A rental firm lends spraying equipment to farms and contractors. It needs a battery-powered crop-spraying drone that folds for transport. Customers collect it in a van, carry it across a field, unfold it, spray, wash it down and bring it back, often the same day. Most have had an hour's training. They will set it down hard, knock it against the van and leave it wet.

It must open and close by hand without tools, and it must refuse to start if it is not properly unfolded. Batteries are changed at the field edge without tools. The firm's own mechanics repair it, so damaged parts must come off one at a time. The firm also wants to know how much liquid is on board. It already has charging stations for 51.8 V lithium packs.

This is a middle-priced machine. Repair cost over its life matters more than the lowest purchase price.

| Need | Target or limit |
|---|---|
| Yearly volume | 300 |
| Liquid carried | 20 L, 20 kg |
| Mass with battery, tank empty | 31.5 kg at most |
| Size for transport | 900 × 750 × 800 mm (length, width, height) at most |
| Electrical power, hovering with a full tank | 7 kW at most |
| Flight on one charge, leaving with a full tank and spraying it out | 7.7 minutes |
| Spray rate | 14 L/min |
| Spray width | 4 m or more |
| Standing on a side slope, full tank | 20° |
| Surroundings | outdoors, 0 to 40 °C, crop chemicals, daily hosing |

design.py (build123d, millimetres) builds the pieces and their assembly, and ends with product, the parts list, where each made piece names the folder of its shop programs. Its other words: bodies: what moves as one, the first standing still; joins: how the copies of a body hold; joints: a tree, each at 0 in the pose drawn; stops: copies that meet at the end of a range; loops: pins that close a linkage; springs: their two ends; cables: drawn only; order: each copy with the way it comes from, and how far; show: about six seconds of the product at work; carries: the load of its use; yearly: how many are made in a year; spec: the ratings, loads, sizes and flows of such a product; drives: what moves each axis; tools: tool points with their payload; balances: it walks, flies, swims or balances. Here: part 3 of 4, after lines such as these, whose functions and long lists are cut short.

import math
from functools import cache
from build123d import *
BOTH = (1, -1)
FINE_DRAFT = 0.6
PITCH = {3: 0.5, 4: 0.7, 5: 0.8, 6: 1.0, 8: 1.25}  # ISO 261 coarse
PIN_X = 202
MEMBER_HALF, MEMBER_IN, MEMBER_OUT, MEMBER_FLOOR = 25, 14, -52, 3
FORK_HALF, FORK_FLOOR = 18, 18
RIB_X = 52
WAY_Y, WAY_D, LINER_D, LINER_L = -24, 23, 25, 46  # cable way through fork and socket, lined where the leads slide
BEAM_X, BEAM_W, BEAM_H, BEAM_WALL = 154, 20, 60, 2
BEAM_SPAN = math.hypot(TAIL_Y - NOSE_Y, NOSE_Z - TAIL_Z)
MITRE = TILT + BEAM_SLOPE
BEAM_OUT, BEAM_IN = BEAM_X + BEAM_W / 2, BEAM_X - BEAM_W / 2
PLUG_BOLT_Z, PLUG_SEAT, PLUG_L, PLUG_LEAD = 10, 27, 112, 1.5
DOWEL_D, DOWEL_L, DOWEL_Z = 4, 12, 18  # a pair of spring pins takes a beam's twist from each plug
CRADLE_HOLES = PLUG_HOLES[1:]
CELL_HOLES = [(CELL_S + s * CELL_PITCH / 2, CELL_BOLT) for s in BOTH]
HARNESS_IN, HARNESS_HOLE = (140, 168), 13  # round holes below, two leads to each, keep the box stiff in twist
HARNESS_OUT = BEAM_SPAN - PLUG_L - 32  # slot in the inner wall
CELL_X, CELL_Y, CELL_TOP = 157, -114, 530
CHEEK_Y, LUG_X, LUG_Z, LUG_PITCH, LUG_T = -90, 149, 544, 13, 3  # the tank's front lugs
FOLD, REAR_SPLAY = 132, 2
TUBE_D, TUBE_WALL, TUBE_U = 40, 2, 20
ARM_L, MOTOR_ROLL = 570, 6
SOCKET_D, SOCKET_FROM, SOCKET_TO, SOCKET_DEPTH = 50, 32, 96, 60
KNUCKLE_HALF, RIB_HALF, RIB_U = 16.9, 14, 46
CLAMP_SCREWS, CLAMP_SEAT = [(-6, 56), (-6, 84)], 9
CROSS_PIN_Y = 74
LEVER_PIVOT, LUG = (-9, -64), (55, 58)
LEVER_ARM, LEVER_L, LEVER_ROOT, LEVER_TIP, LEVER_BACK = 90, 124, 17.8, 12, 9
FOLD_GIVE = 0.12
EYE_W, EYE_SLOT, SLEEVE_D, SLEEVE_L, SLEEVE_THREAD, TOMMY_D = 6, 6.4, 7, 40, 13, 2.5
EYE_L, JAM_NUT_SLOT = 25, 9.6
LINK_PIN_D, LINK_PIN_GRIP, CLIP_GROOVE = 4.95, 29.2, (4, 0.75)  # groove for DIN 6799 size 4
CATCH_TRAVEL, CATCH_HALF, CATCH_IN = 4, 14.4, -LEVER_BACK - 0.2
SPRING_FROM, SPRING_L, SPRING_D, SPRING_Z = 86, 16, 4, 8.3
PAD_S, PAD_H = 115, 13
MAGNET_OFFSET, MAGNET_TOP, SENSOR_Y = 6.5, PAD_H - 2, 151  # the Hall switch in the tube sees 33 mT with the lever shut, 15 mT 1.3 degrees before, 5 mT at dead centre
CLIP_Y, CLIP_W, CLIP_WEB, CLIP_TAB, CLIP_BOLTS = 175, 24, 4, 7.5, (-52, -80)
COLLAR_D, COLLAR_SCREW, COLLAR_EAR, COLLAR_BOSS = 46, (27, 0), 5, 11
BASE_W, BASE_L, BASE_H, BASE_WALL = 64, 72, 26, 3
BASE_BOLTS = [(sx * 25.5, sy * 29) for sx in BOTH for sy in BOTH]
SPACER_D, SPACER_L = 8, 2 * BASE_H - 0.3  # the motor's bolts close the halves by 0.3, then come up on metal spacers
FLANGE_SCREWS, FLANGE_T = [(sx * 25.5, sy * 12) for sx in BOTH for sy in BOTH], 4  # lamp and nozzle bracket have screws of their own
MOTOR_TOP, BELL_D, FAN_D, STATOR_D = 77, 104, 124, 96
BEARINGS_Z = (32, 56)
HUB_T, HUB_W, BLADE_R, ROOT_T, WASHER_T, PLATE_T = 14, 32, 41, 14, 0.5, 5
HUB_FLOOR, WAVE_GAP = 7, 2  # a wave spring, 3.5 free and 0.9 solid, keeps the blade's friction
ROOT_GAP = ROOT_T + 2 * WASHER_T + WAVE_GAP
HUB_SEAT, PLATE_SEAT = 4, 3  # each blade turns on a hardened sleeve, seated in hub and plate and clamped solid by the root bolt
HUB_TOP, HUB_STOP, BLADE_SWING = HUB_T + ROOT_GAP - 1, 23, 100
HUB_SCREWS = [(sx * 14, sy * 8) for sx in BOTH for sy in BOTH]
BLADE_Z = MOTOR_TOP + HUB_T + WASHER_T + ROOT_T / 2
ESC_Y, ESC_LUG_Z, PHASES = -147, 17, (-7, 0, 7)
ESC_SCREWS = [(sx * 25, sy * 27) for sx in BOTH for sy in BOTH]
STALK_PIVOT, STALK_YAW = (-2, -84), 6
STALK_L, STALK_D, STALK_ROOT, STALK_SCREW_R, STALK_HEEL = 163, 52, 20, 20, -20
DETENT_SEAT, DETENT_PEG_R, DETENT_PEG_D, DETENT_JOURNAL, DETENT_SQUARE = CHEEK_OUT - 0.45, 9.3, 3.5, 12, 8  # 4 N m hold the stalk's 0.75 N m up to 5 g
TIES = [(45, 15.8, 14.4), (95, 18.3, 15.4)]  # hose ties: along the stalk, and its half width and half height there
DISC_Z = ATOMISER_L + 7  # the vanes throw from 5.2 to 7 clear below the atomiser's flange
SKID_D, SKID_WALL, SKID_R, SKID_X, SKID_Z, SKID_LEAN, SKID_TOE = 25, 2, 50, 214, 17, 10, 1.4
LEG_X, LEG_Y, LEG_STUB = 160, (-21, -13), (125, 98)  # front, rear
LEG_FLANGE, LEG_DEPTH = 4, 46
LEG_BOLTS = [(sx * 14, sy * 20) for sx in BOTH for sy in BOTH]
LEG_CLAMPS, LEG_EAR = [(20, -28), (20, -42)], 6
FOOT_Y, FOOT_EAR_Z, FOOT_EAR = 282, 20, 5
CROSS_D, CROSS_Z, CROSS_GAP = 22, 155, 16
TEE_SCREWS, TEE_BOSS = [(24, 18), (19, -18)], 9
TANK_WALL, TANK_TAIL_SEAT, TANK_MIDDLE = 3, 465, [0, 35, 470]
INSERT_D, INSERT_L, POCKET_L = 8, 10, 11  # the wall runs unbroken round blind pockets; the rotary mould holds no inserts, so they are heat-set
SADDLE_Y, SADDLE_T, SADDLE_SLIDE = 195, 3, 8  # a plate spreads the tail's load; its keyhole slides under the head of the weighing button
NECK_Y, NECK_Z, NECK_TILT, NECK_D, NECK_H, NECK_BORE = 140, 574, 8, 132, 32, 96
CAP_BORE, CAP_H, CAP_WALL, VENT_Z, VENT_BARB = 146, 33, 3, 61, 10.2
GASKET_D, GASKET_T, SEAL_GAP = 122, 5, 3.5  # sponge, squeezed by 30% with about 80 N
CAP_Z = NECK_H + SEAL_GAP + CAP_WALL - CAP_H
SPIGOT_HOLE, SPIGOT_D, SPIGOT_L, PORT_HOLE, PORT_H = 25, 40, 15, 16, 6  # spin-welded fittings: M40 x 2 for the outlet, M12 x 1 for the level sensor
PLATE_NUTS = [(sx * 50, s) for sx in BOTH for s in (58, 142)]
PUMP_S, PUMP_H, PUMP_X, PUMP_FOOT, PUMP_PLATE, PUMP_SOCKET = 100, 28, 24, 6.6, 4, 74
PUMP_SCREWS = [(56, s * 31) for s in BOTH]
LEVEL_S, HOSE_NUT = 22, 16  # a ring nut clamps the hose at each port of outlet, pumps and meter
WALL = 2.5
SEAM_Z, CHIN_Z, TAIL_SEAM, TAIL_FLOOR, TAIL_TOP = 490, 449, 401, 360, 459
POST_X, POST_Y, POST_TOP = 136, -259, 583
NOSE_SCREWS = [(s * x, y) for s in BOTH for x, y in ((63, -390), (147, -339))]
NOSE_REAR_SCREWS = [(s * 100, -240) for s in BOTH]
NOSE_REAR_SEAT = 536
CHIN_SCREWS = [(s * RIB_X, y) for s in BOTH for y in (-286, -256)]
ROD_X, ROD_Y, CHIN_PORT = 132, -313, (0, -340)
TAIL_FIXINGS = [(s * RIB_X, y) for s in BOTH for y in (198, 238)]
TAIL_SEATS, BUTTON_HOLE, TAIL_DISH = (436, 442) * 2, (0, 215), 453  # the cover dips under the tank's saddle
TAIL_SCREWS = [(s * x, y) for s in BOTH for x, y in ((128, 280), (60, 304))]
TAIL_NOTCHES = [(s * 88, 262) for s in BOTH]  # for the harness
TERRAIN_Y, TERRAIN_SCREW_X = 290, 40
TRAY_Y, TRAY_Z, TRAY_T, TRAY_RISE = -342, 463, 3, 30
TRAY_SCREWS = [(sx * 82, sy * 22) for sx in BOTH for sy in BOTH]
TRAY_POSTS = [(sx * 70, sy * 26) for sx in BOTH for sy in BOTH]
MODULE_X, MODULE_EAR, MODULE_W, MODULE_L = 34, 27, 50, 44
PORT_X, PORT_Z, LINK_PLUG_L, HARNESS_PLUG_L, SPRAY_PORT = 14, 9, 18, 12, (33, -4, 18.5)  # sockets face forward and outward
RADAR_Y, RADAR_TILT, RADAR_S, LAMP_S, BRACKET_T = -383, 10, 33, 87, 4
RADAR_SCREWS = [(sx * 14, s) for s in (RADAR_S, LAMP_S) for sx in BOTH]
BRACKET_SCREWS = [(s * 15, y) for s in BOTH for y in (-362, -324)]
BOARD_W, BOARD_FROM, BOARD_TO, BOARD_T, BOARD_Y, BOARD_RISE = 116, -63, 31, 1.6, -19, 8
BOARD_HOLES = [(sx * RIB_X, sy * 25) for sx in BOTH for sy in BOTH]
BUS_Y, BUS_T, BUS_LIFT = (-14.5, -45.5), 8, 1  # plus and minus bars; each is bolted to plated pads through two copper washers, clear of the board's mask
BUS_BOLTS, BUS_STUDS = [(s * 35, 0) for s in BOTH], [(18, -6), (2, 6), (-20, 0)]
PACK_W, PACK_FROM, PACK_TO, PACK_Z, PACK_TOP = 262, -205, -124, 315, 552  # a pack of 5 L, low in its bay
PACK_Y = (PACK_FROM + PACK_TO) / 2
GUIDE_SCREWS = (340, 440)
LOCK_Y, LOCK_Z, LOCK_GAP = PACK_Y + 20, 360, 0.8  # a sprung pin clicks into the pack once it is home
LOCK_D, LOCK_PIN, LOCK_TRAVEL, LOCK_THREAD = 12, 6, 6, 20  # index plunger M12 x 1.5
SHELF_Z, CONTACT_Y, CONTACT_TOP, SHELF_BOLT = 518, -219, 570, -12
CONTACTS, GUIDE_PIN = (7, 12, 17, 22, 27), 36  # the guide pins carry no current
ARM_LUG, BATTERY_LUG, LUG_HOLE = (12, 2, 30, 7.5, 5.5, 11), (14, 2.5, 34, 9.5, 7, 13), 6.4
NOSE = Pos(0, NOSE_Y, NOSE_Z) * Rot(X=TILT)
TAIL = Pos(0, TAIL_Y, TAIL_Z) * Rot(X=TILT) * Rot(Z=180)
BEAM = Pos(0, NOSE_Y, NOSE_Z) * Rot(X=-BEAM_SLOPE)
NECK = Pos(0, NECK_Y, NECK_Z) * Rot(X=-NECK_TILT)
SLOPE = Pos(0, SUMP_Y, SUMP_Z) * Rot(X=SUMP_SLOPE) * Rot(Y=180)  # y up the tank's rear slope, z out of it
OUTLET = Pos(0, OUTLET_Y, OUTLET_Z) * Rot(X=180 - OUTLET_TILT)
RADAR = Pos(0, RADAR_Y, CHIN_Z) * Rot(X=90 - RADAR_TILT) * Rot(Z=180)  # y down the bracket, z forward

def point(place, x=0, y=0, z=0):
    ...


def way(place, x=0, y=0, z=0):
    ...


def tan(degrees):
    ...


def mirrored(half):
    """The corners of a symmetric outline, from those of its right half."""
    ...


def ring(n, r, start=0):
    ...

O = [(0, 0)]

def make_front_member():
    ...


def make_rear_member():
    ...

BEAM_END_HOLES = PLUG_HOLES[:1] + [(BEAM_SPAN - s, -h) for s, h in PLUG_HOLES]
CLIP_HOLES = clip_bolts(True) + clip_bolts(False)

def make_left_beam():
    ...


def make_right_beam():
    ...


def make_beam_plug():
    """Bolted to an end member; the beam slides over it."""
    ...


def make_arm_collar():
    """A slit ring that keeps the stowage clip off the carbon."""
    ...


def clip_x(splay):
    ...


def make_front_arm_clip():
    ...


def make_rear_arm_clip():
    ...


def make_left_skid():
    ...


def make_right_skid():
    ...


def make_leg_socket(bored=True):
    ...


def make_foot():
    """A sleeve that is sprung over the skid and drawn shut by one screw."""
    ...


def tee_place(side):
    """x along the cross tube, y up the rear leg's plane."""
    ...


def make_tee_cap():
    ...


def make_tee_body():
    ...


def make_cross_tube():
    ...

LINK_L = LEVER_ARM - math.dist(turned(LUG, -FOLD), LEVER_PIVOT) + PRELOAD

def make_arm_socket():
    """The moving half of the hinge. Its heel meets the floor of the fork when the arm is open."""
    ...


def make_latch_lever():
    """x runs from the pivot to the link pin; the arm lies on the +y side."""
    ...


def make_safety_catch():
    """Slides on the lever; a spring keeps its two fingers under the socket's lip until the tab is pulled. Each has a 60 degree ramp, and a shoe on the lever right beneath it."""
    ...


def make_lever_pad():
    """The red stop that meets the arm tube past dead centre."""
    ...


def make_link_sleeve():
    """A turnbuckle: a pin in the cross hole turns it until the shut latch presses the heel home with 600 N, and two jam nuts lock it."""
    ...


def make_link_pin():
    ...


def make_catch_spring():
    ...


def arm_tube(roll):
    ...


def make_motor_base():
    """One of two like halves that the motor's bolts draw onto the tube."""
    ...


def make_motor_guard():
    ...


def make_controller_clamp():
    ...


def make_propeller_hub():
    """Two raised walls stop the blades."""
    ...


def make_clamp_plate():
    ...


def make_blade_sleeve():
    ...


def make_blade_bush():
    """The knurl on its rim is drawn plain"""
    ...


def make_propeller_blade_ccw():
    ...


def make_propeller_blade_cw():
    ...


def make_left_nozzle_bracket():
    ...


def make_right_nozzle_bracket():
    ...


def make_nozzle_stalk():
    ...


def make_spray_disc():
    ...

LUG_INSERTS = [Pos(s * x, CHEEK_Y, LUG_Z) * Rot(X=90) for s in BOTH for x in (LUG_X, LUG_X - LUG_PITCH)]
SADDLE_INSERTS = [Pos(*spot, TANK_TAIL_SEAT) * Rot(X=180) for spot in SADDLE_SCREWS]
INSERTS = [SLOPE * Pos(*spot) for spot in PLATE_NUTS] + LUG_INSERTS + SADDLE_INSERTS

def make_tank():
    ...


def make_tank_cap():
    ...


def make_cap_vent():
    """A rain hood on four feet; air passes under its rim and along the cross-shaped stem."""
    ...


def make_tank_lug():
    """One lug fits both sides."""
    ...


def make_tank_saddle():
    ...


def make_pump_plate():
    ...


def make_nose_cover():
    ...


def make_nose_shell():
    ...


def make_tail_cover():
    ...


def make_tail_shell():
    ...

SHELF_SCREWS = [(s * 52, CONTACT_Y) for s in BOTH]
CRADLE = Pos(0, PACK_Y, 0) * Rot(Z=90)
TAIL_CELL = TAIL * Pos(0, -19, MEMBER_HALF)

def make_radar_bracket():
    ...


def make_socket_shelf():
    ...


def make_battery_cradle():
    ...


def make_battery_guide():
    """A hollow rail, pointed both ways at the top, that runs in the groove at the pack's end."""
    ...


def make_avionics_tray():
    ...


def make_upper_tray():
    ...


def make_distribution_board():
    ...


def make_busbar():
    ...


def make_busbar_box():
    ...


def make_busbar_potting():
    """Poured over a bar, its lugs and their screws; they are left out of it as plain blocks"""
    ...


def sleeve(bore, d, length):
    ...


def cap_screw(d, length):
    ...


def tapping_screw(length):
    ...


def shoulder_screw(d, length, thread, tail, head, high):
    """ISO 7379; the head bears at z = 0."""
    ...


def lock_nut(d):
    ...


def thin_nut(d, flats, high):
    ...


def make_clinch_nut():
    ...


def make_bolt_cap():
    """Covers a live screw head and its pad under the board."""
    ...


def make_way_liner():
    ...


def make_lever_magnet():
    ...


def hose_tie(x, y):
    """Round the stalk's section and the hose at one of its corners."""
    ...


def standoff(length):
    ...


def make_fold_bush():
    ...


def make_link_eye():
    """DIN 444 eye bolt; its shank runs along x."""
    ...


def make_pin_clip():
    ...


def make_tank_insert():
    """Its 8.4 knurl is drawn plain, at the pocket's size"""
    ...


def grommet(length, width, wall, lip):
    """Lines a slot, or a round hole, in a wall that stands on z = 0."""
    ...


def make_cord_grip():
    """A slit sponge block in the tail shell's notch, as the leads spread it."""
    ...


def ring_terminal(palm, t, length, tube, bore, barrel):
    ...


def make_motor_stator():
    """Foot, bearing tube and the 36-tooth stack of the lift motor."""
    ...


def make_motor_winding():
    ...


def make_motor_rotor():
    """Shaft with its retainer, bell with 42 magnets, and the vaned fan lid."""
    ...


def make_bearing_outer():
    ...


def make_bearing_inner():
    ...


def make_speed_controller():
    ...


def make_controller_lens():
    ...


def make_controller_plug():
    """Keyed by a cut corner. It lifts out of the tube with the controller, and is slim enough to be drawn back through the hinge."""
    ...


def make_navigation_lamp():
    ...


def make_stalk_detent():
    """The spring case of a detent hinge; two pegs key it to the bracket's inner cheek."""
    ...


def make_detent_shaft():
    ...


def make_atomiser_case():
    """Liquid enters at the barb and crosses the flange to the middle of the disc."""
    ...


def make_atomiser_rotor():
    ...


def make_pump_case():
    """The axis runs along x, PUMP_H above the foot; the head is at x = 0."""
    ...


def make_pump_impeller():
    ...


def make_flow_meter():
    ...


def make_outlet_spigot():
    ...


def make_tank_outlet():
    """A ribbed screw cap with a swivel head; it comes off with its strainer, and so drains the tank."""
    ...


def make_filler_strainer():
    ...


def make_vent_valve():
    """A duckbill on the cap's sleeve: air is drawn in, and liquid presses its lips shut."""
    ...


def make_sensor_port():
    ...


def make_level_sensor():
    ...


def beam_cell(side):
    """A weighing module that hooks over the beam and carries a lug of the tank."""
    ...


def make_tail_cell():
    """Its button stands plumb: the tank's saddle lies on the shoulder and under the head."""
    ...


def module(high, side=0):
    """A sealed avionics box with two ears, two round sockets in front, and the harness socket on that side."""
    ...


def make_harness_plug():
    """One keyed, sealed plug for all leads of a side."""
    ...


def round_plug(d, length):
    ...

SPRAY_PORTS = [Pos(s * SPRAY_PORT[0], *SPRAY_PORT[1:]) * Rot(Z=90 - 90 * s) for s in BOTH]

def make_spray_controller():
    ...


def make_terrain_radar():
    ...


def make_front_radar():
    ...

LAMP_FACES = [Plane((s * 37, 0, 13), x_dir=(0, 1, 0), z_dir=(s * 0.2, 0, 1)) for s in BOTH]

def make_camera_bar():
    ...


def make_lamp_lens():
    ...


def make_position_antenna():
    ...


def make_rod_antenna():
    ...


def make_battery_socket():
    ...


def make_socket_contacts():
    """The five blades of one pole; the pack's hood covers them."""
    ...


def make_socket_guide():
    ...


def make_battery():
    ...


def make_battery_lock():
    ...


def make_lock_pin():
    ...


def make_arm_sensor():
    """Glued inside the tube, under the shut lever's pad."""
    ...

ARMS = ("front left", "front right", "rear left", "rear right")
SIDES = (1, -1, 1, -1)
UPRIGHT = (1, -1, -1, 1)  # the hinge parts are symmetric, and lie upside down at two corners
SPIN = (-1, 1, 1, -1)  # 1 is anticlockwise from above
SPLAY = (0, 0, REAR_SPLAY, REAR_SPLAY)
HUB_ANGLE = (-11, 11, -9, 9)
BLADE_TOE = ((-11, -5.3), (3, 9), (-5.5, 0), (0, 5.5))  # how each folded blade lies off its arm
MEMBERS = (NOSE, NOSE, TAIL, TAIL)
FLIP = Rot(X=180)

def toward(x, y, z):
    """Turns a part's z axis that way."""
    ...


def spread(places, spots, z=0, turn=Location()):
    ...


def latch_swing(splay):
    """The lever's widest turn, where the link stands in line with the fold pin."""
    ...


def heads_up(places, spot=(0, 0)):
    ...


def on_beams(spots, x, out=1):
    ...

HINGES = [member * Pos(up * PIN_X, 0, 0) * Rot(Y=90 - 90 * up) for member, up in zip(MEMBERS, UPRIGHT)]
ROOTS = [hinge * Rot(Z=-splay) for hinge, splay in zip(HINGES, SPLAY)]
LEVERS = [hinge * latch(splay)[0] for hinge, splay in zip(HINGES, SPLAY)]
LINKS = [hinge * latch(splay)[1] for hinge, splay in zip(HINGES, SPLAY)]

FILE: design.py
LINK_PINS = [pin for pair in zip([p * Pos(Z=RIB_HALF) for p in heads_up(ROOTS, LUG)], [p * Pos(Z=CATCH_HALF) for p in heads_up(LEVERS, (LEVER_ARM, 0))]) for pin in pair]
MOTORS = [place * Rot(Y=-side * MOTOR_ROLL) for place, side in zip(heads_up(ROOTS, (TUBE_U, ARM_L)), SIDES)]
ROTORS = [motor * Rot(Z=angle) for motor, angle in zip(MOTORS, HUB_ANGLE)]
BLADES = [rotor * Pos(s * BLADE_R, 0, BLADE_Z) * Rot(Z=toe - 90 - angle) for rotor, angle, toes in zip(ROTORS, HUB_ANGLE, BLADE_TOE) for s, toe in zip(BOTH, toes)]
BLADE_OPEN = [s * 90 + angle - toe for angle, toes in zip(HUB_ANGLE, BLADE_TOE) for s, toe in zip(BOTH, toes)]
PLATE_Z = MOTOR_TOP + HUB_T + ROOT_GAP
CONTROLLERS = [motor * Pos(Y=ESC_Y) for motor in MOTORS]
STALKS = [motor * Rot(Z=-s * STALK_YAW) * Pos(0, *STALK_PIVOT) * Rot(X=90) for motor, s in zip(MOTORS[2:], BOTH)]
DETENTS = [stalk * Rot(Y=90 * s) for stalk, s in zip(STALKS, BOTH)]
PADS = [lever * Pos(PAD_S, 1) * Rot(X=-90) for lever in LEVERS]
SENSORS = [root * Pos(TUBE_U, SENSOR_Y) * Rot(Y=math.degrees(math.asin(2 * MAGNET_OFFSET / TUBE_D))) for root in ROOTS]
COLLARS = [hinge * Pos(clip_x(splay) - PIN_X, CLIP_Y) * Rot(Z=-splay) * Rot(X=90 - 90 * up) for hinge, splay, up in zip(HINGES, SPLAY, UPRIGHT)]
ATOMISERS = [stalk * Pos(Z=STALK_L) * Rot(Z=-90 - 45 * s) for stalk, s in zip(STALKS, BOTH)]
PLUGS = [end * Pos(X=s * BEAM_X) for end in (BEAM, BEAM * Pos(Y=BEAM_SPAN) * FLIP) for s in BOTH]
CLIPS = [NOSE * Pos(s * clip_x(0), CLIP_Y) * Rot(Z=90 - 90 * s) for s in BOTH] + [TAIL * Pos(-s * clip_x(REAR_SPLAY), CLIP_Y) * Rot(Z=90 + 90 * s) * FLIP for s in BOTH]
LEGS = [member * Pos(up * LEG_X, LEG_Y[k // 2], -MEMBER_HALF) * Rot(Z=180 * (k // 2)) for k, (member, up) in enumerate(zip(MEMBERS, UPRIGHT))]
FEET = [Pos(sx * (SKID_X - sy * FOOT_Y * tan(SKID_TOE)), sy * FOOT_Y, SKID_Z) * Rot(Z=90 - sx * (90 - SKID_TOE)) for sx in BOTH for sy in BOTH]
TEES = [tee_place(s) for s in BOTH]
PUMPS = [SLOPE * Pos(s * PUMP_X, PUMP_S, PUMP_PLATE) * Rot(Z=90 - 90 * s) for s in (-1, 1)]
IMPELLERS = [pump * Pos(Z=PUMP_H) * Rot(Y=90) for pump in PUMPS]
PUMP_PLUGS = [SLOPE * Pos(s * (PUMP_X + PUMP_SOCKET), PUMP_S + 23, PUMP_PLATE + PUMP_H) * Rot(X=-90) for s in (-1, 1)]
METER = TAIL * Pos(0, -19, -MEMBER_HALF)
BOARD = NOSE * Pos(0, BOARD_Y, MEMBER_HALF + BOARD_RISE)
BUSBARS = [BOARD * Pos(0, y, BOARD_T + BUS_LIFT) * Rot(Z=180 * k) for k, y in enumerate(BUS_Y)]
LUGS = [bar * Pos(*spot, BUS_T) * Rot(Z=math.copysign(90, -spot[0])) for bar in BUSBARS for spot in BUS_STUDS]
PALMS = [lug * Pos(Z=sizes[1]) for lug, sizes in zip(LUGS, 2 * (BATTERY_LUG, ARM_LUG, ARM_LUG))]
TRAYS = [Pos(0, TRAY_Y, TRAY_Z + k * (TRAY_T + TRAY_RISE)) for k in range(2)]
MODULES = spread(TRAYS, ring(2, MODULE_X), TRAY_T)
SOCKET = Pos(0, CONTACT_Y, SHELF_Z)
GUIDES = [Plane((s * (BEAM_IN - 2.5), PACK_Y, 0), x_dir=(0, -s, 0), z_dir=(-s, 0, 0)).location for s in BOTH]
TERRAIN = Pos(0, TERRAIN_Y, TAIL_FLOOR)
HARNESS_PLUGS = [box * Pos(s * MODULE_W / 2, 0, PORT_Z) * Rot(Z=90 - 90 * s) for box, s in zip(MODULES, BOTH)] + [TERRAIN * Pos(Z=WALL) * port for port in SPRAY_PORTS]
LINK_PLUGS = [box * Pos(s * PORT_X, -MODULE_L / 2, PORT_Z) * Rot(X=90) for box in MODULES for s in BOTH]
LOCK = Pos(-PACK_W / 2 - LOCK_GAP - LOCK_THREAD, LOCK_Y, LOCK_Z) * Rot(Y=-90)
RODS = [Pos(s * ROD_X, ROD_Y, CHIN_Z) for s in BOTH]
POSTS = [Pos(s * POST_X, POST_Y, POST_TOP) for s in BOTH]
WORLD = [Location()]


def leg_clamps(face):
    """The seats on the ears' outer (1) or inner (-1) faces."""
    return [leg * Pos(side * face * (LEG_EAR + 0.35 + (z + LEG_FLANGE) * tan(FINE_DRAFT)), y, z) * toward(side * face, 0, 0) for leg, side in zip(LEGS, SIDES) for y, z in LEG_CLAMPS]


def tie_places(z):
    return [stalk * Pos(Z=z) * Rot(Y=90 + 90 * s) for stalk, s in zip(STALKS, BOTH)]


def copies(places, piece):
    return [place * piece for place in places]


if __name__ == "__main__":
    assembly = Compound(children=[
        NOSE * make_front_member(),  # Front member-1
        TAIL * make_rear_member(),  # Rear member-1
        BEAM * Pos(X=BEAM_X) * make_left_beam(),  # Left beam-1
        BEAM * Pos(X=-BEAM_X) * make_right_beam(),  # Right beam-1
        *copies(PLUGS, make_beam_plug()),  # Beam plug
        *copies([plug * Rot(X=MITRE) * Pos(0, PLUG_SEAT, k * PLUG_BOLT_Z) * toward(0, 1, 0) for plug in PLUGS for k in BOTH], cap_screw(6, 25)),  # Plug bolt, thread lock
        *copies([plug * Rot(X=MITRE) * Pos(0, MEMBER_IN - DOWEL_L / 2, k * DOWEL_Z) * toward(0, 1, 0) for plug in PLUGS for k in BOTH], sleeve(2.4, DOWEL_D, DOWEL_L)),  # Plug dowel
        *copies(on_beams(BEAM_END_HOLES, BEAM_OUT), cap_screw(5, 30)),  # Beam bolt
        *copies(on_beams(BEAM_END_HOLES, BEAM_IN, -1), lock_nut(5)),  # Beam nut
        *copies(CLIPS[:2], make_front_arm_clip()),  # Front arm clip
        *copies(CLIPS[2:], make_rear_arm_clip()),  # Rear arm clip
        *copies(on_beams(CLIP_HOLES, BEAM_OUT + CLIP_TAB), cap_screw(5, 12)),  # Clip bolt, lock patch
        *copies(on_beams(CLIP_HOLES + CELL_HOLES, BEAM_OUT - BEAM_WALL, -1), make_clinch_nut()),  # Clinch nut
        *copies(spread([BEAM], [(side * BEAM_X, s) for side in BOTH for s in HARNESS_IN], -BEAM_H / 2), grommet(HARNESS_HOLE, HARNESS_HOLE, BEAM_WALL, 0.9)),  # Bottom grommet
        *copies([BEAM * Pos(s * BEAM_IN, HARNESS_OUT) * Rot(Y=90 * s) for s in BOTH], grommet(56, 24, BEAM_WALL, 0.9)),  # Side grommet
        *copies([hinge * Pos(-FORK_FLOOR - 0.3, WAY_Y) * Rot(Y=-90) for hinge in HINGES], make_way_liner()),  # Way liner

        *copies(LEGS, make_leg_socket()),  # Leg socket
        *copies(spread(LEGS, LEG_BOLTS, -LEG_FLANGE, FLIP), cap_screw(5, 12)),  # Leg screw, thread lock
        *copies(leg_clamps(1), cap_screw(4, 20)),  # Leg clamp bolt
        *copies(leg_clamps(-1), lock_nut(4)),  # Leg clamp nut
        Location() * make_left_skid(),  # Left skid-1
        Location() * make_right_skid(),  # Right skid-1
        *copies(FEET, make_foot()),  # Foot
        *copies([foot * Pos(FOOT_EAR, 0, FOOT_EAR_Z) * toward(1, 0, 0) for foot in FEET], cap_screw(4, 16)),  # Foot screw
        *copies([foot * Pos(-FOOT_EAR, 0, FOOT_EAR_Z) * Rot(Y=-90) for foot in FEET], lock_nut(4)),  # Foot nut
        *copies(TEES, make_tee_cap()),  # Tee cap
        *copies(TEES, make_tee_body()),  # Tee body
        *copies(spread(TEES, TEE_SCREWS, TEE_BOSS), tapping_screw(19)),  # Tee screw
        Pos(0, point(TEES[0]).Y, CROSS_Z) * make_cross_tube(),  # Cross tube-1

        *copies(ROOTS, make_arm_socket()),  # Arm socket
        *copies([root * turn * Pos(Z=KNUCKLE_HALF) for root in ROOTS for turn in (Location(), FLIP)], make_fold_bush()),  # Fold bush
        *copies(spread(heads_up(HINGES), O, MEMBER_HALF), shoulder_screw(10, 2 * MEMBER_HALF, 8, 13, 16, 7)),  # Fold pin
        *copies(spread(heads_up(HINGES), O, -MEMBER_HALF, FLIP), lock_nut(8)),  # Fold nut
        *copies(spread(ROOTS, CLAMP_SCREWS, CLAMP_SEAT), cap_screw(5, 20)),  # Socket screw, thread lock
        *copies(spread(ROOTS, [(TUBE_U, CROSS_PIN_Y)], -SOCKET_D / 2), sleeve(3, 5, SOCKET_D)),  # Tube pin
        *copies(LEVERS, make_latch_lever()),  # Latch lever
        *copies(spread(heads_up(HINGES, LEVER_PIVOT), O, MEMBER_HALF), shoulder_screw(6, 2 * MEMBER_HALF, 5, 9.5, 10, 4.5)),  # Lever pin
        *copies(spread(heads_up(HINGES, LEVER_PIVOT), O, -MEMBER_HALF, FLIP), lock_nut(5)),  # Lever nut
        *copies(LEVERS, make_safety_catch()),  # Safety catch
        *copies([lever * Pos(SPRING_FROM, 2.4 - LEVER_BACK, SPRING_Z) * Rot(Y=90) for lever in LEVERS], make_catch_spring()),  # Catch spring
        *copies(PADS, make_lever_pad()),  # Lever pad
        *copies(spread(PADS, [(0, MAGNET_OFFSET)], MAGNET_TOP - 3), make_lever_magnet()),  # Lever magnet
        *copies([link * Pos(X=(LINK_L - SLEEVE_L) / 2) * Rot(Y=90) for link in LINKS], make_link_sleeve()),  # Link sleeve
        *copies(LINKS, make_link_eye()),  # Link eye
        *copies([link * Pos(X=LINK_L) * Rot(Z=180) for link in LINKS], make_link_eye()),  # Left-hand link eye
        *copies([link * Pos(X=(LINK_L - SLEEVE_L) / 2) * Rot(Y=-90) * Rot(Z=90) for link in LINKS], thin_nut(5, 8, 2.5)),  # Jam nut
        *copies([link * Pos(X=(LINK_L + SLEEVE_L) / 2) * Rot(Y=90) * Rot(Z=90) for link in LINKS], thin_nut(5, 8, 2.5)),  # Left-hand jam nut
        *copies(LINK_PINS, make_link_pin()),  # Link pin

        *copies(spread(LINK_PINS, O, -LINK_PIN_GRIP - 0.72), make_pin_clip()),  # Pin clip

        *copies(MOTORS[::2], arm_tube(-MOTOR_ROLL)),  # Left arm tube
        *copies(MOTORS[1::2], arm_tube(MOTOR_ROLL)),  # Right arm tube
        *copies(SENSORS, make_arm_sensor()),  # Arm sensor
        *copies(COLLARS, make_arm_collar()),  # Arm collar
        *copies(spread(COLLARS, [COLLAR_SCREW], COLLAR_EAR), tapping_screw(16)),  # Collar screw
        *copies([motor * Rot(Y=angle) for motor in MOTORS for angle in (0, 180)], make_motor_base()),  # Motor base
        *copies(spread(MOTORS, BASE_BOLTS, -BASE_H), sleeve(5.3, SPACER_D, SPACER_L)),  # Motor spacer
        *copies(spread(MOTORS, BASE_BOLTS, -BASE_H - 1), sleeve(5.3, 12, 1)),  # Motor washer
        *copies(spread(MOTORS, BASE_BOLTS, -BASE_H - 1, FLIP), cap_screw(5, 65)),  # Motor bolt, lock patch
        *copies(spread(MOTORS, FLANGE_SCREWS, -BASE_H - FLANGE_T, FLIP), tapping_screw(16)),  # Flange screw
        *copies(spread(MOTORS, [(BASE_W / 2, 0)], 0, toward(1, 0, 0)), cap_screw(5, 75)),  # Cross bolt
        *copies(spread(MOTORS, [(-BASE_W / 2, 0)], 0, toward(-1, 0, 0)), lock_nut(5)),  # Cross nut
        *copies(MOTORS, make_motor_guard()),  # Motor guard
        *copies(MOTORS, make_motor_stator()),  # Motor stator
        *copies(MOTORS, make_motor_winding()),  # Motor winding
        *copies([motor * Pos(Z=z) for motor in MOTORS for z in BEARINGS_Z], make_bearing_outer()),  # Motor bearing outer ring
        *copies([motor * Pos(Z=z) for motor in MOTORS for z in BEARINGS_Z], make_bearing_inner()),  # Motor bearing inner ring
        *copies(ROTORS, make_motor_rotor()),  # Motor rotor
        *copies(CONTROLLERS, make_speed_controller()),  # Speed controller
        *copies(CONTROLLERS, make_controller_lens()),  # Controller lens
        *copies(CONTROLLERS, make_controller_plug()),  # Controller plug
        *copies(CONTROLLERS, make_controller_clamp()),  # Controller clamp
        *copies(spread(CONTROLLERS, ESC_SCREWS, ESC_LUG_Z + 6), tapping_screw(16)),  # Controller screw
        *copies(MOTORS[:2], make_navigation_lamp()),  # Navigation lamp
        *copies(spread(ROTORS, O, MOTOR_TOP), make_propeller_hub()),  # Propeller hub
        *copies(spread(ROTORS, HUB_SCREWS, MOTOR_TOP + HUB_FLOOR), cap_screw(4, 16)),  # Hub screw, thread lock
        *copies(BLADES[:2] + BLADES[6:], make_propeller_blade_cw()),  # Propeller blade CW
        *copies(BLADES[2:6], make_propeller_blade_ccw()),  # Propeller blade CCW
        *copies(spread(BLADES, O, -ROOT_T / 2), make_blade_bush()),  # Blade bush
        *copies(spread(ROTORS, ring(2, BLADE_R), MOTOR_TOP + HUB_T - HUB_SEAT), make_blade_sleeve()),  # Blade sleeve
        *copies([root * Pos(Z=z) for root in BLADES for z in (-ROOT_T / 2 - WASHER_T, ROOT_T / 2)], sleeve(10.2, 20, WASHER_T)),  # Friction washer
        *copies(spread(ROTORS, O, PLATE_Z), make_clamp_plate()),  # Clamp plate
        *copies(spread(ROTORS, ring(2, BLADE_R), PLATE_Z - WAVE_GAP), sleeve(10.5, 15, WAVE_GAP)),  # Wave washer
        *copies(spread(ROTORS, ring(2, BLADE_R), PLATE_Z + PLATE_T), cap_screw(6, 35)),  # Root bolt, thread lock

        MOTORS[2] * make_left_nozzle_bracket(),  # Left nozzle bracket-1
        MOTORS[3] * make_right_nozzle_bracket(),  # Right nozzle bracket-1
        *copies(STALKS, make_nozzle_stalk()),  # Nozzle stalk
        *copies(DETENTS, make_stalk_detent()),  # Stalk detent
        *copies(DETENTS, make_detent_shaft()),  # Detent shaft
        *copies(spread(DETENTS, O, -DETENT_SEAT - 0.2, FLIP), sleeve(6.4, 12, 1.6)),  # Stalk washer
        *copies(spread(DETENTS, O, -DETENT_SEAT - 1.8, FLIP), lock_nut(6)),  # Stalk nut
        *copies(tie_places(TIES[0][0]), hose_tie(*TIES[0][1:])),  # Upper hose tie
        *copies(tie_places(TIES[1][0]), hose_tie(*TIES[1][1:])),  # Lower hose tie
        *copies(ATOMISERS, make_atomiser_case()),  # Atomiser motor
        *copies(ATOMISERS, make_atomiser_rotor()),  # Atomiser shaft
        *copies(spread(ATOMISERS, ring(4, STALK_SCREW_R), -4, FLIP), cap_screw(3, 12)),  # Atomiser screw, thread lock
        *copies(spread(ATOMISERS, O, DISC_Z), make_spray_disc()),  # Spray disc
        *copies(spread(ATOMISERS, O, DISC_Z + 9), cap_screw(3, 8)),  # Disc screw, thread lock

        Location() * make_tank(),  # Tank-1
        NECK * Pos(Z=NECK_H) * make_filler_strainer(),  # Filler strainer-1
        NECK * Pos(Z=NECK_H + SEAL_GAP - GASKET_T) * sleeve(108, GASKET_D, GASKET_T),  # Cap gasket-1
        NECK * Pos(Z=CAP_Z) * make_tank_cap(),  # Tank cap-1
        NECK * Pos(Z=CAP_Z + VENT_Z) * make_cap_vent(),  # Cap vent-1
        NECK * Pos(Z=CAP_Z + VENT_Z - 4) * make_vent_valve(),  # Vent valve-1
        OUTLET * make_outlet_spigot(),  # Outlet spigot-1
        OUTLET * Pos(Z=SPIGOT_L - 0.4) * sleeve(24, 38, 2),  # Outlet gasket-1
        OUTLET * make_tank_outlet(),  # Tank outlet-1
        SLOPE * Pos(Y=LEVEL_S) * make_sensor_port(),  # Sensor port-1
        SLOPE * Pos(Y=LEVEL_S) * make_level_sensor(),  # Level sensor-1
        *copies(spread(INSERTS, O, -INSERT_L), make_tank_insert()),  # Tank insert
        Pos(Z=TANK_TAIL_SEAT - SADDLE_T) * make_tank_saddle(),  # Tank saddle-1
        *copies(spread(SADDLE_INSERTS, O, SADDLE_T), cap_screw(5, 12)),  # Saddle screw, thread lock
        *copies([Pos(X=s * LUG_X) for s in BOTH], make_tank_lug()),  # Tank lug
        *copies(spread(LUG_INSERTS, O, LUG_T) + spread(WORLD, mirrored([(CELL_X, CELL_Y)]), CELL_TOP + LUG_T), cap_screw(5, 12)),  # Lug screw, thread lock
        SLOPE * make_pump_plate(),  # Pump plate-1
        *copies(spread([SLOPE], PLATE_NUTS, PUMP_PLATE), cap_screw(5, 12)),  # Plate screw, thread lock
        *copies(PUMPS, make_pump_case()),  # Pump
        *copies(IMPELLERS, make_pump_impeller()),  # Pump impeller
        *copies(PUMP_PLUGS, round_plug(12, LINK_PLUG_L)),  # Pump plug
        *copies(spread(PUMPS, PUMP_SCREWS, PUMP_FOOT), cap_screw(4, 10)),  # Pump screw, thread lock
        METER * make_flow_meter(),  # Flow meter-1
        *copies(spread([METER * FLIP, TAIL_CELL], ring(2, RIB_X), 4), cap_screw(4, 12)),  # Meter screw, thread lock
        Location() * beam_cell(1),  # Left weighing module-1
        Location() * beam_cell(-1),  # Right weighing module-1
        TAIL_CELL * make_tail_cell(),  # Rear weighing module-1
        *copies(on_beams(CELL_HOLES, BEAM_OUT + 3), cap_screw(5, 8)),  # Weighing bolt, thread lock

        Location() * make_nose_cover(),  # Nose cover-1
        Location() * make_nose_shell(),  # Nose shell-1
        Location() * make_tail_cover(),  # Tail cover-1
        Location() * make_tail_shell(),  # Tail shell-1
        *copies(spread(WORLD, NOSE_SCREWS, SEAM_Z + 3) + spread(WORLD, TAIL_SCREWS, TAIL_SEAM + 3), tapping_screw(16)),  # Cover screw
        *copies(spread(WORLD, NOSE_REAR_SCREWS, NOSE_REAR_SEAT) + [Pos(*spot, seat) for spot, seat in zip(TAIL_FIXINGS, TAIL_SEATS)], cap_screw(4, 12)),  # Cover fixing, lock patch
        *copies(spread(WORLD, CHIN_SCREWS, CHIN_Z, FLIP), cap_screw(4, 35)),  # Shell screw, lock patch
        *copies(POSTS, make_position_antenna()),  # Position antenna
        *copies(RODS, make_rod_antenna()),  # Rod antenna
        *copies(spread(POSTS, O, -WALL, FLIP) + spread(RODS, O, WALL), thin_nut(8, 13, 4)),  # Antenna nut
        Pos(*CHIN_PORT, CHIN_Z) * grommet(14, 14, WALL, 2),  # Nose grommet-1
        *copies(spread(WORLD, TAIL_NOTCHES, TAIL_SEAM), make_cord_grip()),  # Cord grip
        Location() * make_radar_bracket(),  # Radar bracket-1
        *copies(spread(WORLD, BRACKET_SCREWS, CHIN_Z - BRACKET_T, FLIP), tapping_screw(13)),  # Bracket screw
        RADAR * Pos(Y=RADAR_S) * make_front_radar(),  # Front radar-1
        RADAR * Pos(Y=LAMP_S) * make_camera_bar(),  # Camera bar-1
        *copies([RADAR * Pos(Y=LAMP_S) * face.location for face in LAMP_FACES], make_lamp_lens()),  # Lamp lens
        *copies(spread([RADAR], RADAR_SCREWS, -BRACKET_T, FLIP), cap_screw(4, 10)),  # Radar screw, lock patch
        TERRAIN * make_terrain_radar(),  # Terrain radar-1
        TERRAIN * Pos(Z=WALL) * make_spray_controller(),  # Spray controller-1
        *copies(spread([TERRAIN], ring(2, TERRAIN_SCREW_X), WALL + 3), cap_screw(4, 12)),  # Tail screw, lock patch

        TRAYS[0] * make_avionics_tray(),  # Avionics tray-1
        TRAYS[1] * make_upper_tray(),  # Upper tray-1
        *copies(spread(TRAYS[:1], TRAY_SCREWS, TRAY_T), tapping_screw(13)),  # Tray screw
        *copies(spread(TRAYS[:1], TRAY_POSTS, TRAY_T), standoff(TRAY_RISE)),  # Tray standoff
        MODULES[0] * module(22, 1),  # Flight controller-1
        MODULES[1] * module(20, -1),  # Power module-1
        MODULES[2] * module(17),  # Positioning module-1
        MODULES[3] * module(16),  # Radio receiver-1
        *copies(HARNESS_PLUGS, make_harness_plug()),  # Harness plug
        *copies(LINK_PLUGS, round_plug(8, LINK_PLUG_L)),  # Module plug
        *copies(spread(MODULES, ring(2, MODULE_EAR, 90), 3), cap_screw(3, 6)),  # Module screw, thread lock
        *copies(spread(TRAYS[1:], TRAY_POSTS, TRAY_T) + spread([BOARD], BOARD_HOLES, BOARD_T), cap_screw(3, 8)),  # Standoff screw, thread lock
        *copies(spread([BOARD], BOARD_HOLES, -BOARD_RISE), standoff(BOARD_RISE)),  # Board standoff
        BOARD * make_distribution_board(),  # Distribution board-1
        *copies(BUSBARS, make_busbar()),  # Busbar
        *copies(spread(BUSBARS, BUS_BOLTS, -BUS_LIFT), sleeve(4.3, 8, BUS_LIFT)),  # Contact washer
        *copies(spread(BUSBARS, BUS_BOLTS, -BUS_LIFT - BOARD_T, FLIP), sleeve(4.1, 7.6, 0.9)),  # Busbar lock washer
        *copies(spread(BUSBARS, BUS_BOLTS, -BUS_LIFT - BOARD_T - 0.9, FLIP), cap_screw(4, 10)),  # Busbar screw, thread lock
        *copies(spread(BUSBARS[:1], BUS_BOLTS, -BUS_LIFT - BOARD_T, FLIP), make_bolt_cap()),  # Bolt cap
        BOARD * Pos(Z=BOARD_T) * make_busbar_box(),  # Busbar box-1
        *copies(spread(BUSBARS, O, -BUS_LIFT), make_busbar_potting()),  # Busbar potting
        *copies([lug * Rot(Z=90) for lug in LUGS[1:3] + LUGS[4:]], ring_terminal(*ARM_LUG)),  # Cable lug
        *copies([lug * Rot(Z=90) for lug in LUGS[::3]], ring_terminal(*BATTERY_LUG)),  # Battery lug
        *copies(PALMS, sleeve(6.1, 11.8, 1.6)),  # Terminal lock washer
        *copies(spread(PALMS, O, 1.6), cap_screw(6, 10)),  # Terminal screw
        Location() * make_socket_shelf(),  # Socket shelf-1
        *copies([NOSE * Pos(s * RIB_X, MEMBER_IN + 3, SHELF_BOLT) * toward(0, 1, 0) for s in BOTH], cap_screw(5, 12)),  # Shelf screw, thread lock
        SOCKET * make_battery_socket(),  # Battery socket-1
        *copies([SOCKET, SOCKET * Rot(Z=180)], make_socket_contacts()),  # Socket contacts
        *copies(spread([SOCKET], ring(2, GUIDE_PIN)), make_socket_guide()),  # Socket guide
        *copies(spread(WORLD, SHELF_SCREWS, SHELF_Z + 4), cap_screw(3, 8)),  # Connector screw, thread lock
        CRADLE * make_battery_cradle(),  # Battery cradle-1
        *copies(on_beams(CRADLE_HOLES, BEAM_OUT), cap_screw(5, 30)),  # Cradle bolt
        *copies(on_beams(CRADLE_HOLES, BEAM_IN - 2.5, -1), lock_nut(5)),  # Cradle nut
        *copies(GUIDES, make_battery_guide()),  # Battery guide
        *copies(spread(GUIDES, [(0, z) for z in GUIDE_SCREWS], -2.5, FLIP), tapping_screw(13)),  # Guide screw
        LOCK * make_battery_lock(),  # Battery lock-1
        LOCK * make_lock_pin(),  # Lock pin-1
        *copies([Pos(-x, LOCK_Y, LOCK_Z) * Rot(Y=-90) for x in (BEAM_IN, BEAM_IN - 8.5)], thin_nut(LOCK_D, 18, 6)),  # Plunger nut
        Location() * make_battery(),  # Battery-1
    ])


# ---------------------------------------------------------------- pieces
def made(name, material, finish):
    return {name: {"folder": name.lower().replace(" ", "_"), "material": material, "finish": finish}}


def unit(name, sold_as, material, finish, grams, threads=()):
    return {name: {"bought": sold_as, "material": material, "finish": finish, "grams": grams, **({"threads": list(threads)} if threads else {})}}


def thread(d, spots, start, end, male=False, pitch=None):
    return [{"male": male, "d": d, "pitch": pitch or PITCH[d], "from": [*p, start], "to": [*p, end]} for p in spots]


ALU, SHEET, NYLON, STAINLESS = "aluminium 6061-T6", "aluminium 5052-H32", "PA6-GF30", "stainless steel 304"
BLACK, GREY, ANODISED, BRIGHT = "#25262a plastic", "#6c6d74 plastic", "#1e1f22 anodised aluminium", "stainless steel"
LIFT_MOTOR = "sensorless brushless outrunner motor 9620, 104 x 51, 80 rpm/V, 54 V 1440 W, on two sealed 6002 ball bearings"
ATOMISER = "centrifugal atomiser with sensorless brushless motor, 54 V 300 W, liquid-cooled"
PUMP = "flexible-impeller pump with sensorless brushless motor, 54 V 30 W, 8 L/min"
CAMERA = "1080p camera with two LED lamps, 12 V 20 W, IP67"
CONNECTOR = "anti-spark battery socket, five blades a pole, 300 A, 500 A for 10 s"
CONTROLLER = "potted speed controller 14S, 60 A, 120 A peak, CAN, with switch input and status lamp, IP67"
DETENT = "detent torque hinge insert, 4 N m, detents every 90 degrees, 8 mm square shaft"
PLUNGER = "index plunger M12x1.5, pin 6, travel 6, no rest position"
LINK_EYES = ("Link eye", "Left-hand link eye")
STANDARD = {  # liquid thread lock would crack ASA and PC, so screws that touch a cover, radar or lamp have a nylon patch
    "ISO4762 M3x6": ["Module screw, thread lock"], "ISO4762 M3x8": ["Disc screw, thread lock", "Standoff screw, thread lock", "Connector screw, thread lock"],
    "ISO4762 M3x12": ["Atomiser screw, thread lock"], "ISO4762 M4x10": ["Busbar screw, thread lock", "Pump screw, thread lock", "Radar screw, lock patch"],
    "ISO4762 M4x12": ["Meter screw, thread lock", "Cover fixing, lock patch", "Tail screw, lock patch"], "ISO4762 M4x16": ["Hub screw, thread lock", "Foot screw"],
    "ISO4762 M4x20": ["Leg clamp bolt"], "ISO4762 M4x35": ["Shell screw, lock patch"],
    "ISO4762 M5x12": ["Leg screw, thread lock", "Lug screw, thread lock", "Plate screw, thread lock", "Shelf screw, thread lock", "Saddle screw, thread lock", "Clip bolt, lock patch"],
    "ISO4762 M5x8": ["Weighing bolt, thread lock"],
    "ISO4762 M5x20": ["Socket screw, thread lock"], "ISO4762 M5x30": ["Beam bolt", "Cradle bolt"], "ISO4762 M5x65": ["Motor bolt, lock patch"], "ISO4762 M5x75": ["Cross bolt"],
    "ISO4762 M6x10": ["Terminal screw"], "ISO4762 M6x25": ["Plug bolt, thread lock"], "ISO4762 M6x35": ["Root bolt, thread lock"],
    "TAPPING 4.2x13": ["Bracket screw", "Tray screw", "Guide screw"], "TAPPING 4.2x16": ["Controller screw", "Cover screw", "Collar screw", "Flange screw"], "TAPPING 4.2x19": ["Tee screw"],
    "ISO10511 M4": ["Leg clamp nut", "Foot nut"], "ISO7040 M5": ["Beam nut", "Cradle nut", "Lever nut", "Cross nut"],
    "ISO7040 M6": ["Stalk nut"], "ISO7040 M8": ["Fold nut"], "ISO4035 M8": ["Antenna nut"], "DIN6799 4": ["Pin clip"], "ISO4035 M5": ["Jam nut"], "CLINCH M5": ["Clinch nut"],
    "ISO7089 M6": ["Stalk washer"],
}
PIECES = [
    *[made(name, ALU, ANODISED) for name in ("Front member", "Rear member", "Left beam", "Right beam", "Beam plug", "Arm socket", "Latch lever", "Propeller hub", "Clamp plate",
                                             "Blade bush", "Cross tube", "Left skid", "Right skid")],
    *[made(name, SHEET, ANODISED) for name in ("Pump plate", "Tank saddle", "Radar bracket", "Socket shelf", "Battery cradle", "Avionics tray", "Upper tray")],
    made("Tank lug", SHEET, "#d9dbdc anodised aluminium"),
    *[made(name, NYLON, BLACK) for name in ("Leg socket", "Tee cap", "Tee body", "Motor base", "Controller clamp", "Left nozzle bracket", "Right nozzle bracket", "Nozzle stalk",
                                            "Spray disc", "Battery guide", "Arm collar")],
    *[made(name, NYLON, "#303238 plastic") for name in ("Propeller blade CW", "Propeller blade CCW")],
    *[made(name, "TPU", BLACK) for name in ("Front arm clip", "Rear arm clip", "Foot")],
    made("Link sleeve", "stainless steel 303", BRIGHT), *[made(name, "stainless steel 420", BRIGHT) for name in ("Link pin", "Blade sleeve")],
    made("Busbar box", "PA12", BLACK),
    *[made(name, "ASA", GREY) for name in ("Nose cover", "Tail cover")],
    *[made(name, "ASA", BLACK) for name in ("Nose shell", "Tail shell")],
    made("Safety catch", NYLON, "#58595e plastic"), made("Lever pad", "TPU", "#b5322c plastic"), made("Catch spring", STAINLESS, BRIGHT), made("Motor guard", "foam", "#8d8c88 plastic"),
    made("Tank", "HDPE", "#e6e8e4 plastic"), made("Tank cap", "PP", GREY), made("Cap vent", "PP", "#e0642c plastic"), made("Distribution board", "FR4", "green"), made("Busbar", "copper", "copper"),
    *[{name: {"bought": size, "material": STAINLESS, "finish": "blackened steel" if name.startswith(("Beam", "Clip", "Weighing", "Cradle", "Leg", "Foot")) else BRIGHT}}
      for size, names in STANDARD.items() for name in names],
    *[unit(f"{side} arm tube", f"woven carbon tube 40 x 36 with a clear glass outer ply, cut and drilled, ends and holes sealed with epoxy, {side.lower()}", "carbon fibre", "#2b2c30 plastic", 210)
      for side in ("Left", "Right")],  # glass and epoxy insulate the carbon from the aluminium socket and its pin
    unit("Fold bush", "flanged composite bush 10 x 12 x 12, flange 18", "bronze", "bronze", 4),
    unit("Fold pin", "shoulder screw 10 x 50, M8, ISO 7379 sizes, 17-4PH, H1025", "stainless steel 17-4PH", BRIGHT, 45, thread(8, O, -50, -63, True)),
    unit("Lever pin", "shoulder screw 6 x 50, M5, ISO 7379, A2", STAINLESS, BRIGHT, 15, thread(5, O, -50, -59.5, True)),
    unit("Plug dowel", "spring pin ISO 8752 4 x 12", STAINLESS, BRIGHT, 1),
    unit("Way liner", "nylon cable bush 23 x 25 x 46, rounded mouths", "PA6", BLACK, 4),
    unit("Left-hand jam nut", "thin nut DIN 439 M5, left-hand", STAINLESS, BRIGHT, 0.7, thread(5, O, 0, 2.5)),
    {"Lever magnet": {"bought": "MAGNET 6x3"}},
    unit("Motor spacer", "aluminium spacer tube 5.3 x 8, cut to 51.7", "aluminium", "aluminium", 4),
    unit("Motor washer", "plain washer 5.3 x 12 x 1", STAINLESS, BRIGHT, 0.7),
    unit("Wave washer", "multi-turn wave spring washer 10.5 x 15, free 3.5, solid 0.9, 60 N at 2", STAINLESS, "blackened steel", 0.6),
    unit("Tube pin", "spring pin ISO 8752 5 x 50", STAINLESS, "blackened steel", 5),
    *[unit(name, f"eye bolt DIN 444 M5 x {EYE_L}{hand}", STAINLESS, BRIGHT, 7, [{"male": True, "d": 5, "pitch": 0.8, "from": [9, 0, 0], "to": [EYE_L, 0, 0]}])
      for name, hand in zip(LINK_EYES, ("", ", left-hand"))],
    unit("Friction washer", "filled ptfe thrust washer 10.2 x 20 x 0.5", "PTFE", BLACK, 0.3),
    unit("Stalk detent", DETENT, STAINLESS, BRIGHT, 24), unit("Detent shaft", DETENT, STAINLESS, BRIGHT, 24, thread(6, O, -DETENT_SEAT - 0.2, -DETENT_SEAT - 10.2, True)),
    *[unit(f"{name} hose tie", "cable tie 3.6 x 200", "PA6", BLACK, 1) for name in ("Upper", "Lower")],
    unit("Motor stator", LIFT_MOTOR, "aluminium", ANODISED, 520, thread(5, BASE_BOLTS, BASE_H, 39)), unit("Motor winding", LIFT_MOTOR, "copper", "copper", 170),
    unit("Motor rotor", LIFT_MOTOR, "aluminium", ANODISED, 400, thread(4, HUB_SCREWS, MOTOR_TOP, 66.5)),
    unit("Motor bearing outer ring", LIFT_MOTOR, "stainless steel 420", "steel", 14), unit("Motor bearing inner ring", LIFT_MOTOR, "stainless steel 420", "steel", 14),
    unit("Speed controller", CONTROLLER, "aluminium", ANODISED, 326), unit("Controller lens", CONTROLLER, "PC", "#9aa0a6 plastic", 4),
    unit("Controller plug", "sealed keyed plug, 2 power poles 70 A, 140 A peak, and 7 signal pins", "PBT-GF30 V0", BLACK, 14),
    unit("Harness plug", "sealed keyed hybrid plug, 2 power poles 35 A and 24 pins 10 A", "PBT-GF30 V0", BLACK, 12),
    unit("Module plug", "sealed keyed push-pull plug, 8 mm, 6 pins 3 A", "PBT-GF30 V0", BLACK, 4),
    unit("Pump plug", "sealed keyed push-pull plug, 12 mm, 3 pins 5 A", "PBT-GF30 V0", BLACK, 7),
    unit("Navigation lamp", "LED navigation lamp 12 V 2 W", "PC", "#d8d8d4 plastic", 35),
    unit("Atomiser motor", ATOMISER, NYLON, BLACK, 230, thread(3, ring(4, STALK_SCREW_R), 0, 10)),
    unit("Atomiser shaft", ATOMISER, STAINLESS, BRIGHT, 110, thread(3, O, DISC_Z + 7, DISC_Z - 1)),
    unit("Pump", PUMP, NYLON, BLACK, 300), unit("Pump impeller", PUMP, STAINLESS, BRIGHT, 90),
    unit("Flow meter", "two-channel ultrasonic flow meter with check valves, 12 V 1 W", NYLON, BLACK, 150),
    unit("Outlet spigot", "spin-weld tank spigot M40 x 2", "HDPE", BLACK, 16, thread(SPIGOT_D, O, 3, SPIGOT_L, True, 2)),
    unit("Outlet gasket", "flat gasket 24 x 38 x 2", "rubber FKM", "black rubber", 2),
    unit("Tank outlet", "screw-on tank outlet M40 x 2 with strainer and two barbs", "PP", BLACK, 60, thread(SPIGOT_D, O, 5, SPIGOT_L + 1.6, pitch=2)),
    unit("Sensor port", "spin-weld tank boss M12 x 1", "HDPE", "#d8d8d4 plastic", 2, thread(12, O, PORT_H, -TANK_WALL, pitch=1)),
    unit("Vent valve", "sleeve duckbill check valve, 20 mm", "rubber FKM", "black rubber", 3),
    *[unit(name, f"rubber grommet for a {size}", "rubber EPDM", "black rubber", 2) for name, size in (
        ("Bottom grommet", "13 mm hole, 13 x 11.2, 2 mm panel"), ("Side grommet", "56 x 24 slot, 2 mm panel"), ("Nose grommet", "14 mm hole, 14 x 10, 2.5 mm panel"))],
    unit("Cord grip", "slit EPDM sponge cable grommet 57 x 26 x 7, self-adhesive", "foam", "black rubber", 2),
    unit("Battery lock", PLUNGER, STAINLESS, BRIGHT, 16, thread(LOCK_D, O, -1, -LOCK_THREAD, True, 1.5)), unit("Lock pin", PLUNGER, STAINLESS, BLACK, 16),
    unit("Plunger nut", "thin nut DIN 439 M12 x 1.5", STAINLESS, BRIGHT, 8, thread(LOCK_D, O, 0, 6, pitch=1.5)),
    unit("Filler strainer", "basket strainer 96 x 40, 50 mesh", "PP", BLACK, 35),
    unit("Cap gasket", "closed-cell EPDM sponge gasket 108 x 122 x 5", "foam", "black rubber", 2),
    unit("Level sensor", "screw-in liquid level sensor M12 x 1 with bonded seal and plug, 5 V", "PP", "#d8d8d4 plastic", 8, thread(12, O, PORT_H, -8, True, 1)),
    unit("Tank insert", "knurled heat-set insert M5 x 10, for an 8 mm hole", STAINLESS, BRIGHT, 3, thread(5, O, 0, INSERT_L)),
    *[unit(f"{side} weighing module", f"weighing module 50 kg, {side.lower()}", "aluminium", ANODISED, 85, thread(5, [(s * CELL_X, CELL_Y)], CELL_TOP, CELL_TOP - 12))
      for side, s in zip(("Left", "Right"), BOTH)],
    unit("Rear weighing module", "button weighing module 50 kg", "aluminium", ANODISED, 60),
    unit("Arm sensor", "potted Hall switch 14 x 8 x 3.5, 5 V, 15 mT", "PBT-GF30", BLACK, 2),
    unit("Position antenna", "helical RTK antenna with M8 stud", "ASA", GREY, 35, thread(8, O, 0, -10, True)),
    unit("Rod antenna", "2.4 GHz rod antenna with M8 stud", "ASA", BLACK, 28, thread(8, O, 0, 10, True)),
    unit("Front radar", "obstacle radar 12 V 3 W, IP67", "PC", "#38393d plastic", 110, thread(4, ring(2, 14), 0, 9)),
    unit("Terrain radar", "terrain radar 12 V 3 W, IP67", "PC", BLACK, 110, thread(4, ring(2, TERRAIN_SCREW_X), 0, -9)),
    unit("Camera bar", CAMERA, "aluminium", BLACK, 140, thread(4, ring(2, 14), 0, 9)), unit("Lamp lens", CAMERA, "PC", "#dfe3e6 plastic", 2),
    unit("Flight controller", "flight controller 12 V 5 W, IP67", "aluminium", "aluminium", 110),
    unit("Power module", "power module and CAN hub, 54 V to 12 V 6 A, IP67", "aluminium", "aluminium", 100),
    unit("Positioning module", "RTK positioning module 12 V 2 W, IP67", "aluminium", "aluminium", 70),
    unit("Radio receiver", "radio receiver and video link 12 V 4 W, IP67", "aluminium", "aluminium", 70),
    unit("Spray controller", "potted spray controller with four brushless drivers, 54 V 20 A, 35 A peak", "aluminium", "aluminium", 220),
    unit("Tray standoff", "male-female hexagon standoff M3 x 30 + 6", STAINLESS, BRIGHT, 6, thread(3, O, 0, -6, True) + thread(3, O, TRAY_RISE, TRAY_RISE - 7)),
    unit("Board standoff", "male-female hexagon standoff M3 x 8 + 6", STAINLESS, BRIGHT, 2, thread(3, O, 0, -6, True) + thread(3, O, BOARD_RISE, BOARD_RISE - 7)),
    unit("Cable lug", "bare ring terminal 16 mm2, M6", "copper, tinned", "tin", 4.9),
    unit("Battery lug", "bare ring terminal 25 mm2, M6", "copper, tinned", "tin", 9),
    unit("Contact washer", "tinned copper washer 4.3 x 8 x 1", "copper, tinned", "tin", 0.3),
    unit("Busbar lock washer", "spring lock washer M4, DIN 127 B, 4.1 x 7.6 x 0.9", STAINLESS, BRIGHT, 0.2),
    unit("Bolt cap", "push-on insulating cap for an M4 screw head", "TPE", BLACK, 0.4),
    unit("Busbar potting", "two-part silicone potting gel, peelable, V0, 130 C", "rubber silicone", BLACK, 31),
    unit("Terminal lock washer", "spring lock washer M6, DIN 127 B, 6.1 x 11.8 x 1.6", STAINLESS, BRIGHT, 0.9),
    unit("Battery socket", CONNECTOR, "PBT-GF30 V0", BLACK, 60), unit("Socket contacts", CONNECTOR, "brass", "brass", 16), unit("Socket guide", CONNECTOR, "brass", "brass", 22),
    unit("Battery", "lithium battery 14S 51.8 V 20 Ah, with switch, fuse, protection and thermistor", "PC", BLACK, 8000),
]


# ---------------------------------------------------------------- bodies, joints and joins
def nth(name, k, each=1):
    """The copies of a piece that belong to the k-th arm or side."""
    return [f"{name}-{k * each + i + 1}" for i in range(each)]


def every(name, count):
    return nth(name, 0, count)


def of_arm(k, counts):
    return [copy for name, each in counts.items() for copy in nth(name, k, each)]


def hinge(name, on, moves, place, axis=(0, 0, 1), **more):
    return {"name": name, "type": "hinge", "on": on, "moves": moves, "at": point(place), "axis": way(place, *axis), **more}


TUBES = ["Left arm tube-1", "Right arm tube-1", "Left arm tube-2", "Right arm tube-2"]
ARM_CLIPS = every("Front arm clip", 2) + every("Rear arm clip", 2)
BLADE_NAMES = nth("Propeller blade CW", 0, 2) + every("Propeller blade CCW", 4) + nth("Propeller blade CW", 1, 2)
MEMBER_NAMES = ["Front member-1"] * 2 + ["Rear member-1"] * 2
MODULE_NAMES = ["Flight controller-1", "Power module-1", "Positioning module-1", "Radio receiver-1"]
SKIDS, BRACKETS = ["Left skid-1", "Right skid-1"], ["Left nozzle bracket-1", "Right nozzle bracket-1"]
ARMS_OPEN = {f"{arm} fold": FOLD - splay for arm, splay in zip(ARMS, SPLAY)}
bodies, joints, loops, stops, springs, drives = {"frame": []}, [], [], [], [], []
joins = [["Vent valve-1", "Tank cap-1", "press"], ["Busbar box-1", "Distribution board-1", "glue"], *[[fill, "Busbar box-1", "glue"] for fill in every("Busbar potting", 2)],
         ["Cap vent-1", "Tank cap-1", "snap"], ["Cap gasket-1", "Tank cap-1", "press"], ["Filler strainer-1", "Tank-1", "rests"], ["Nose grommet-1", "Nose shell-1", "snap"],
         ["Outlet spigot-1", "Tank-1", "weld"], ["Sensor port-1", "Tank-1", "weld"], *[[insert, "Tank-1", "press"] for insert in every("Tank insert", len(INSERTS))],
         *[[plug, box, "press"] for plug, box in zip(every("Harness plug", 4), MODULE_NAMES[:2] + 2 * ["Spray controller-1"])],
         *[[plug, box, "press"] for k, box in enumerate(MODULE_NAMES) for plug in nth("Module plug", k, 2)]]

for k, arm in enumerate(ARMS):
    n = k + 1
    bodies[f"{arm} arm"] = [TUBES[k], *of_arm(k, {
        "Arm socket": 1, "Fold bush": 2, "Socket screw, thread lock": 2, "Tube pin": 1, "Motor base": 2, "Motor bolt, lock patch": 4, "Cross bolt": 1, "Cross nut": 1, "Motor guard": 1,
        "Arm sensor": 1, "Arm collar": 1, "Collar screw": 1, "Motor spacer": 4, "Motor washer": 4, "Flange screw": 4, "Controller lens": 1, "Controller plug": 1,
        "Motor stator": 1, "Motor winding": 1, "Motor bearing outer ring": 2, "Speed controller": 1, "Controller clamp": 1, "Controller screw": 4}), f"Link pin-{2 * n - 1}", f"Pin clip-{2 * n - 1}"]
    bodies[f"{arm} arm"] += nth("Navigation lamp", k) if k < 2 else [BRACKETS[k - 2], *nth("Stalk detent", k - 2)]
    bodies[f"{arm} lever"] = [f"Latch lever-{n}", f"Lever pad-{n}", f"Lever magnet-{n}", f"Catch spring-{n}", f"Link pin-{2 * n}", f"Pin clip-{2 * n}"]
    bodies[f"{arm} link"] = [f"{name}-{n}" for name in ("Link sleeve", "Jam nut", "Left-hand jam nut", *LINK_EYES)]
    bodies[f"{arm} catch"] = nth("Safety catch", k)
    bodies[f"{arm} propeller"] = of_arm(k, {"Motor rotor": 1, "Motor bearing inner ring": 2, "Propeller hub": 1, "Hub screw, thread lock": 4, "Friction washer": 4, "Clamp plate": 1,
                                            "Blade sleeve": 2, "Wave washer": 2, "Root bolt, thread lock": 2})
    joints += [hinge(f"{arm} fold", "frame", f"{arm} arm", HINGES[k], (0, 0, -1), range=[0, FOLD - SPLAY[k] + FOLD_GIVE],
                     holds_by=[ARM_CLIPS[k], f"Arm collar-{n}"]),  # the clip's jaws must spring 10 mm apart at 2.5 N/mm; open, the arm is held by its latch
               hinge(f"{arm} latch", "frame", f"{arm} lever", LEVERS[k], range=[latch_swing(SPLAY[k]), 0],
                     holds_by=[ARM_CLIPS[k], f"Arm collar-{n}"]),  # through link and arm; shut, the lever is held past dead centre and by its catch
               hinge(f"{arm} link pin", f"{arm} arm", f"{arm} link", LINKS[k]),
               {**hinge(f"{arm} safety", f"{arm} lever", f"{arm} catch", LEVERS[k] * Pos(X=LEVER_ARM), (1, 0, 0), range=[0, CATCH_TRAVEL]), "type": "slide"},
               hinge(f"{arm} rotor", f"{arm} arm", f"{arm} propeller", MOTORS[k] * Pos(Z=BEARINGS_Z[1]), (0, 0, SPIN[k]), after=ARMS_OPEN)]
    for b in (2 * k, 2 * k + 1):
        bodies[f"blade {b + 1}"] = [BLADE_NAMES[b], f"Blade bush-{b + 1}"]
        joins.append([*bodies[f"blade {b + 1}"], "overmould"])
        joints.append(hinge(f"blade fold {b + 1}", f"{arm} propeller", f"blade {b + 1}", BLADES[b], (0, 0, math.copysign(1, BLADE_OPEN[b])), range=[0, abs(BLADE_OPEN[b]) + BLADE_SWING],
                            after={f"{arm} fold": FOLD - SPLAY[k]}, holds_by=[f"Friction washer-{2 * b + 2}", f"Blade bush-{b + 1}"]))
    loops.append({"between": [f"{arm} link", f"{arm} lever"], "at": point(LEVERS[k], LEVER_ARM), "axis": way(HINGES[k], z=1)})
    stops.append({"joint": f"{arm} fold", "at": FOLD - SPLAY[k], "between": [f"Arm socket-{n}", MEMBER_NAMES[k]]})
    seats = [point(LEVERS[k], SPRING_FROM + s, 2.4 - LEVER_BACK, SPRING_Z) for s in (0, SPRING_L)]
    springs.append({"copy": f"Catch spring-{n}", "from": [f"{arm} catch", seats[0]], "to": [f"{arm} lever", seats[1]]})
    drives.append({"joint": f"{arm} rotor", "by": [f"Motor stator-{n}", f"Motor rotor-{n}"], "rated": 5.5, "peak": 12, "speed": 21600})
    joins += [[f"Arm socket-{n}", TUBES[k], "clamp"], [f"Tube pin-{n}", f"Arm socket-{n}", "press"], [f"Lever pad-{n}", f"Latch lever-{n}", "press"],
              [f"Arm sensor-{n}", TUBES[k], "glue"], [f"Lever magnet-{n}", f"Lever pad-{n}", "press"], [f"Arm collar-{n}", TUBES[k], "clamp"],
              [f"Way liner-{n}", MEMBER_NAMES[k], "glue"], *[[dowel, MEMBER_NAMES[k], "press"] for dowel in nth("Plug dowel", k, 2)], [f"Controller plug-{n}", f"Speed controller-{n}", "press"],
              [f"Controller clamp-{n}", TUBES[k], "clamp"], [f"Motor guard-{n}", f"Motor base-{2 * n}", "press"],
              [f"Leg socket-{n}", SKIDS[k % 2], "clamp"], [f"Foot-{n}", SKIDS[k // 2], "clamp"],
              *[[bush, f"Arm socket-{n}", "press"] for bush in nth("Fold bush", k, 2)], *[[half, TUBES[k], "clamp"] for half in nth("Motor base", k, 2)]]
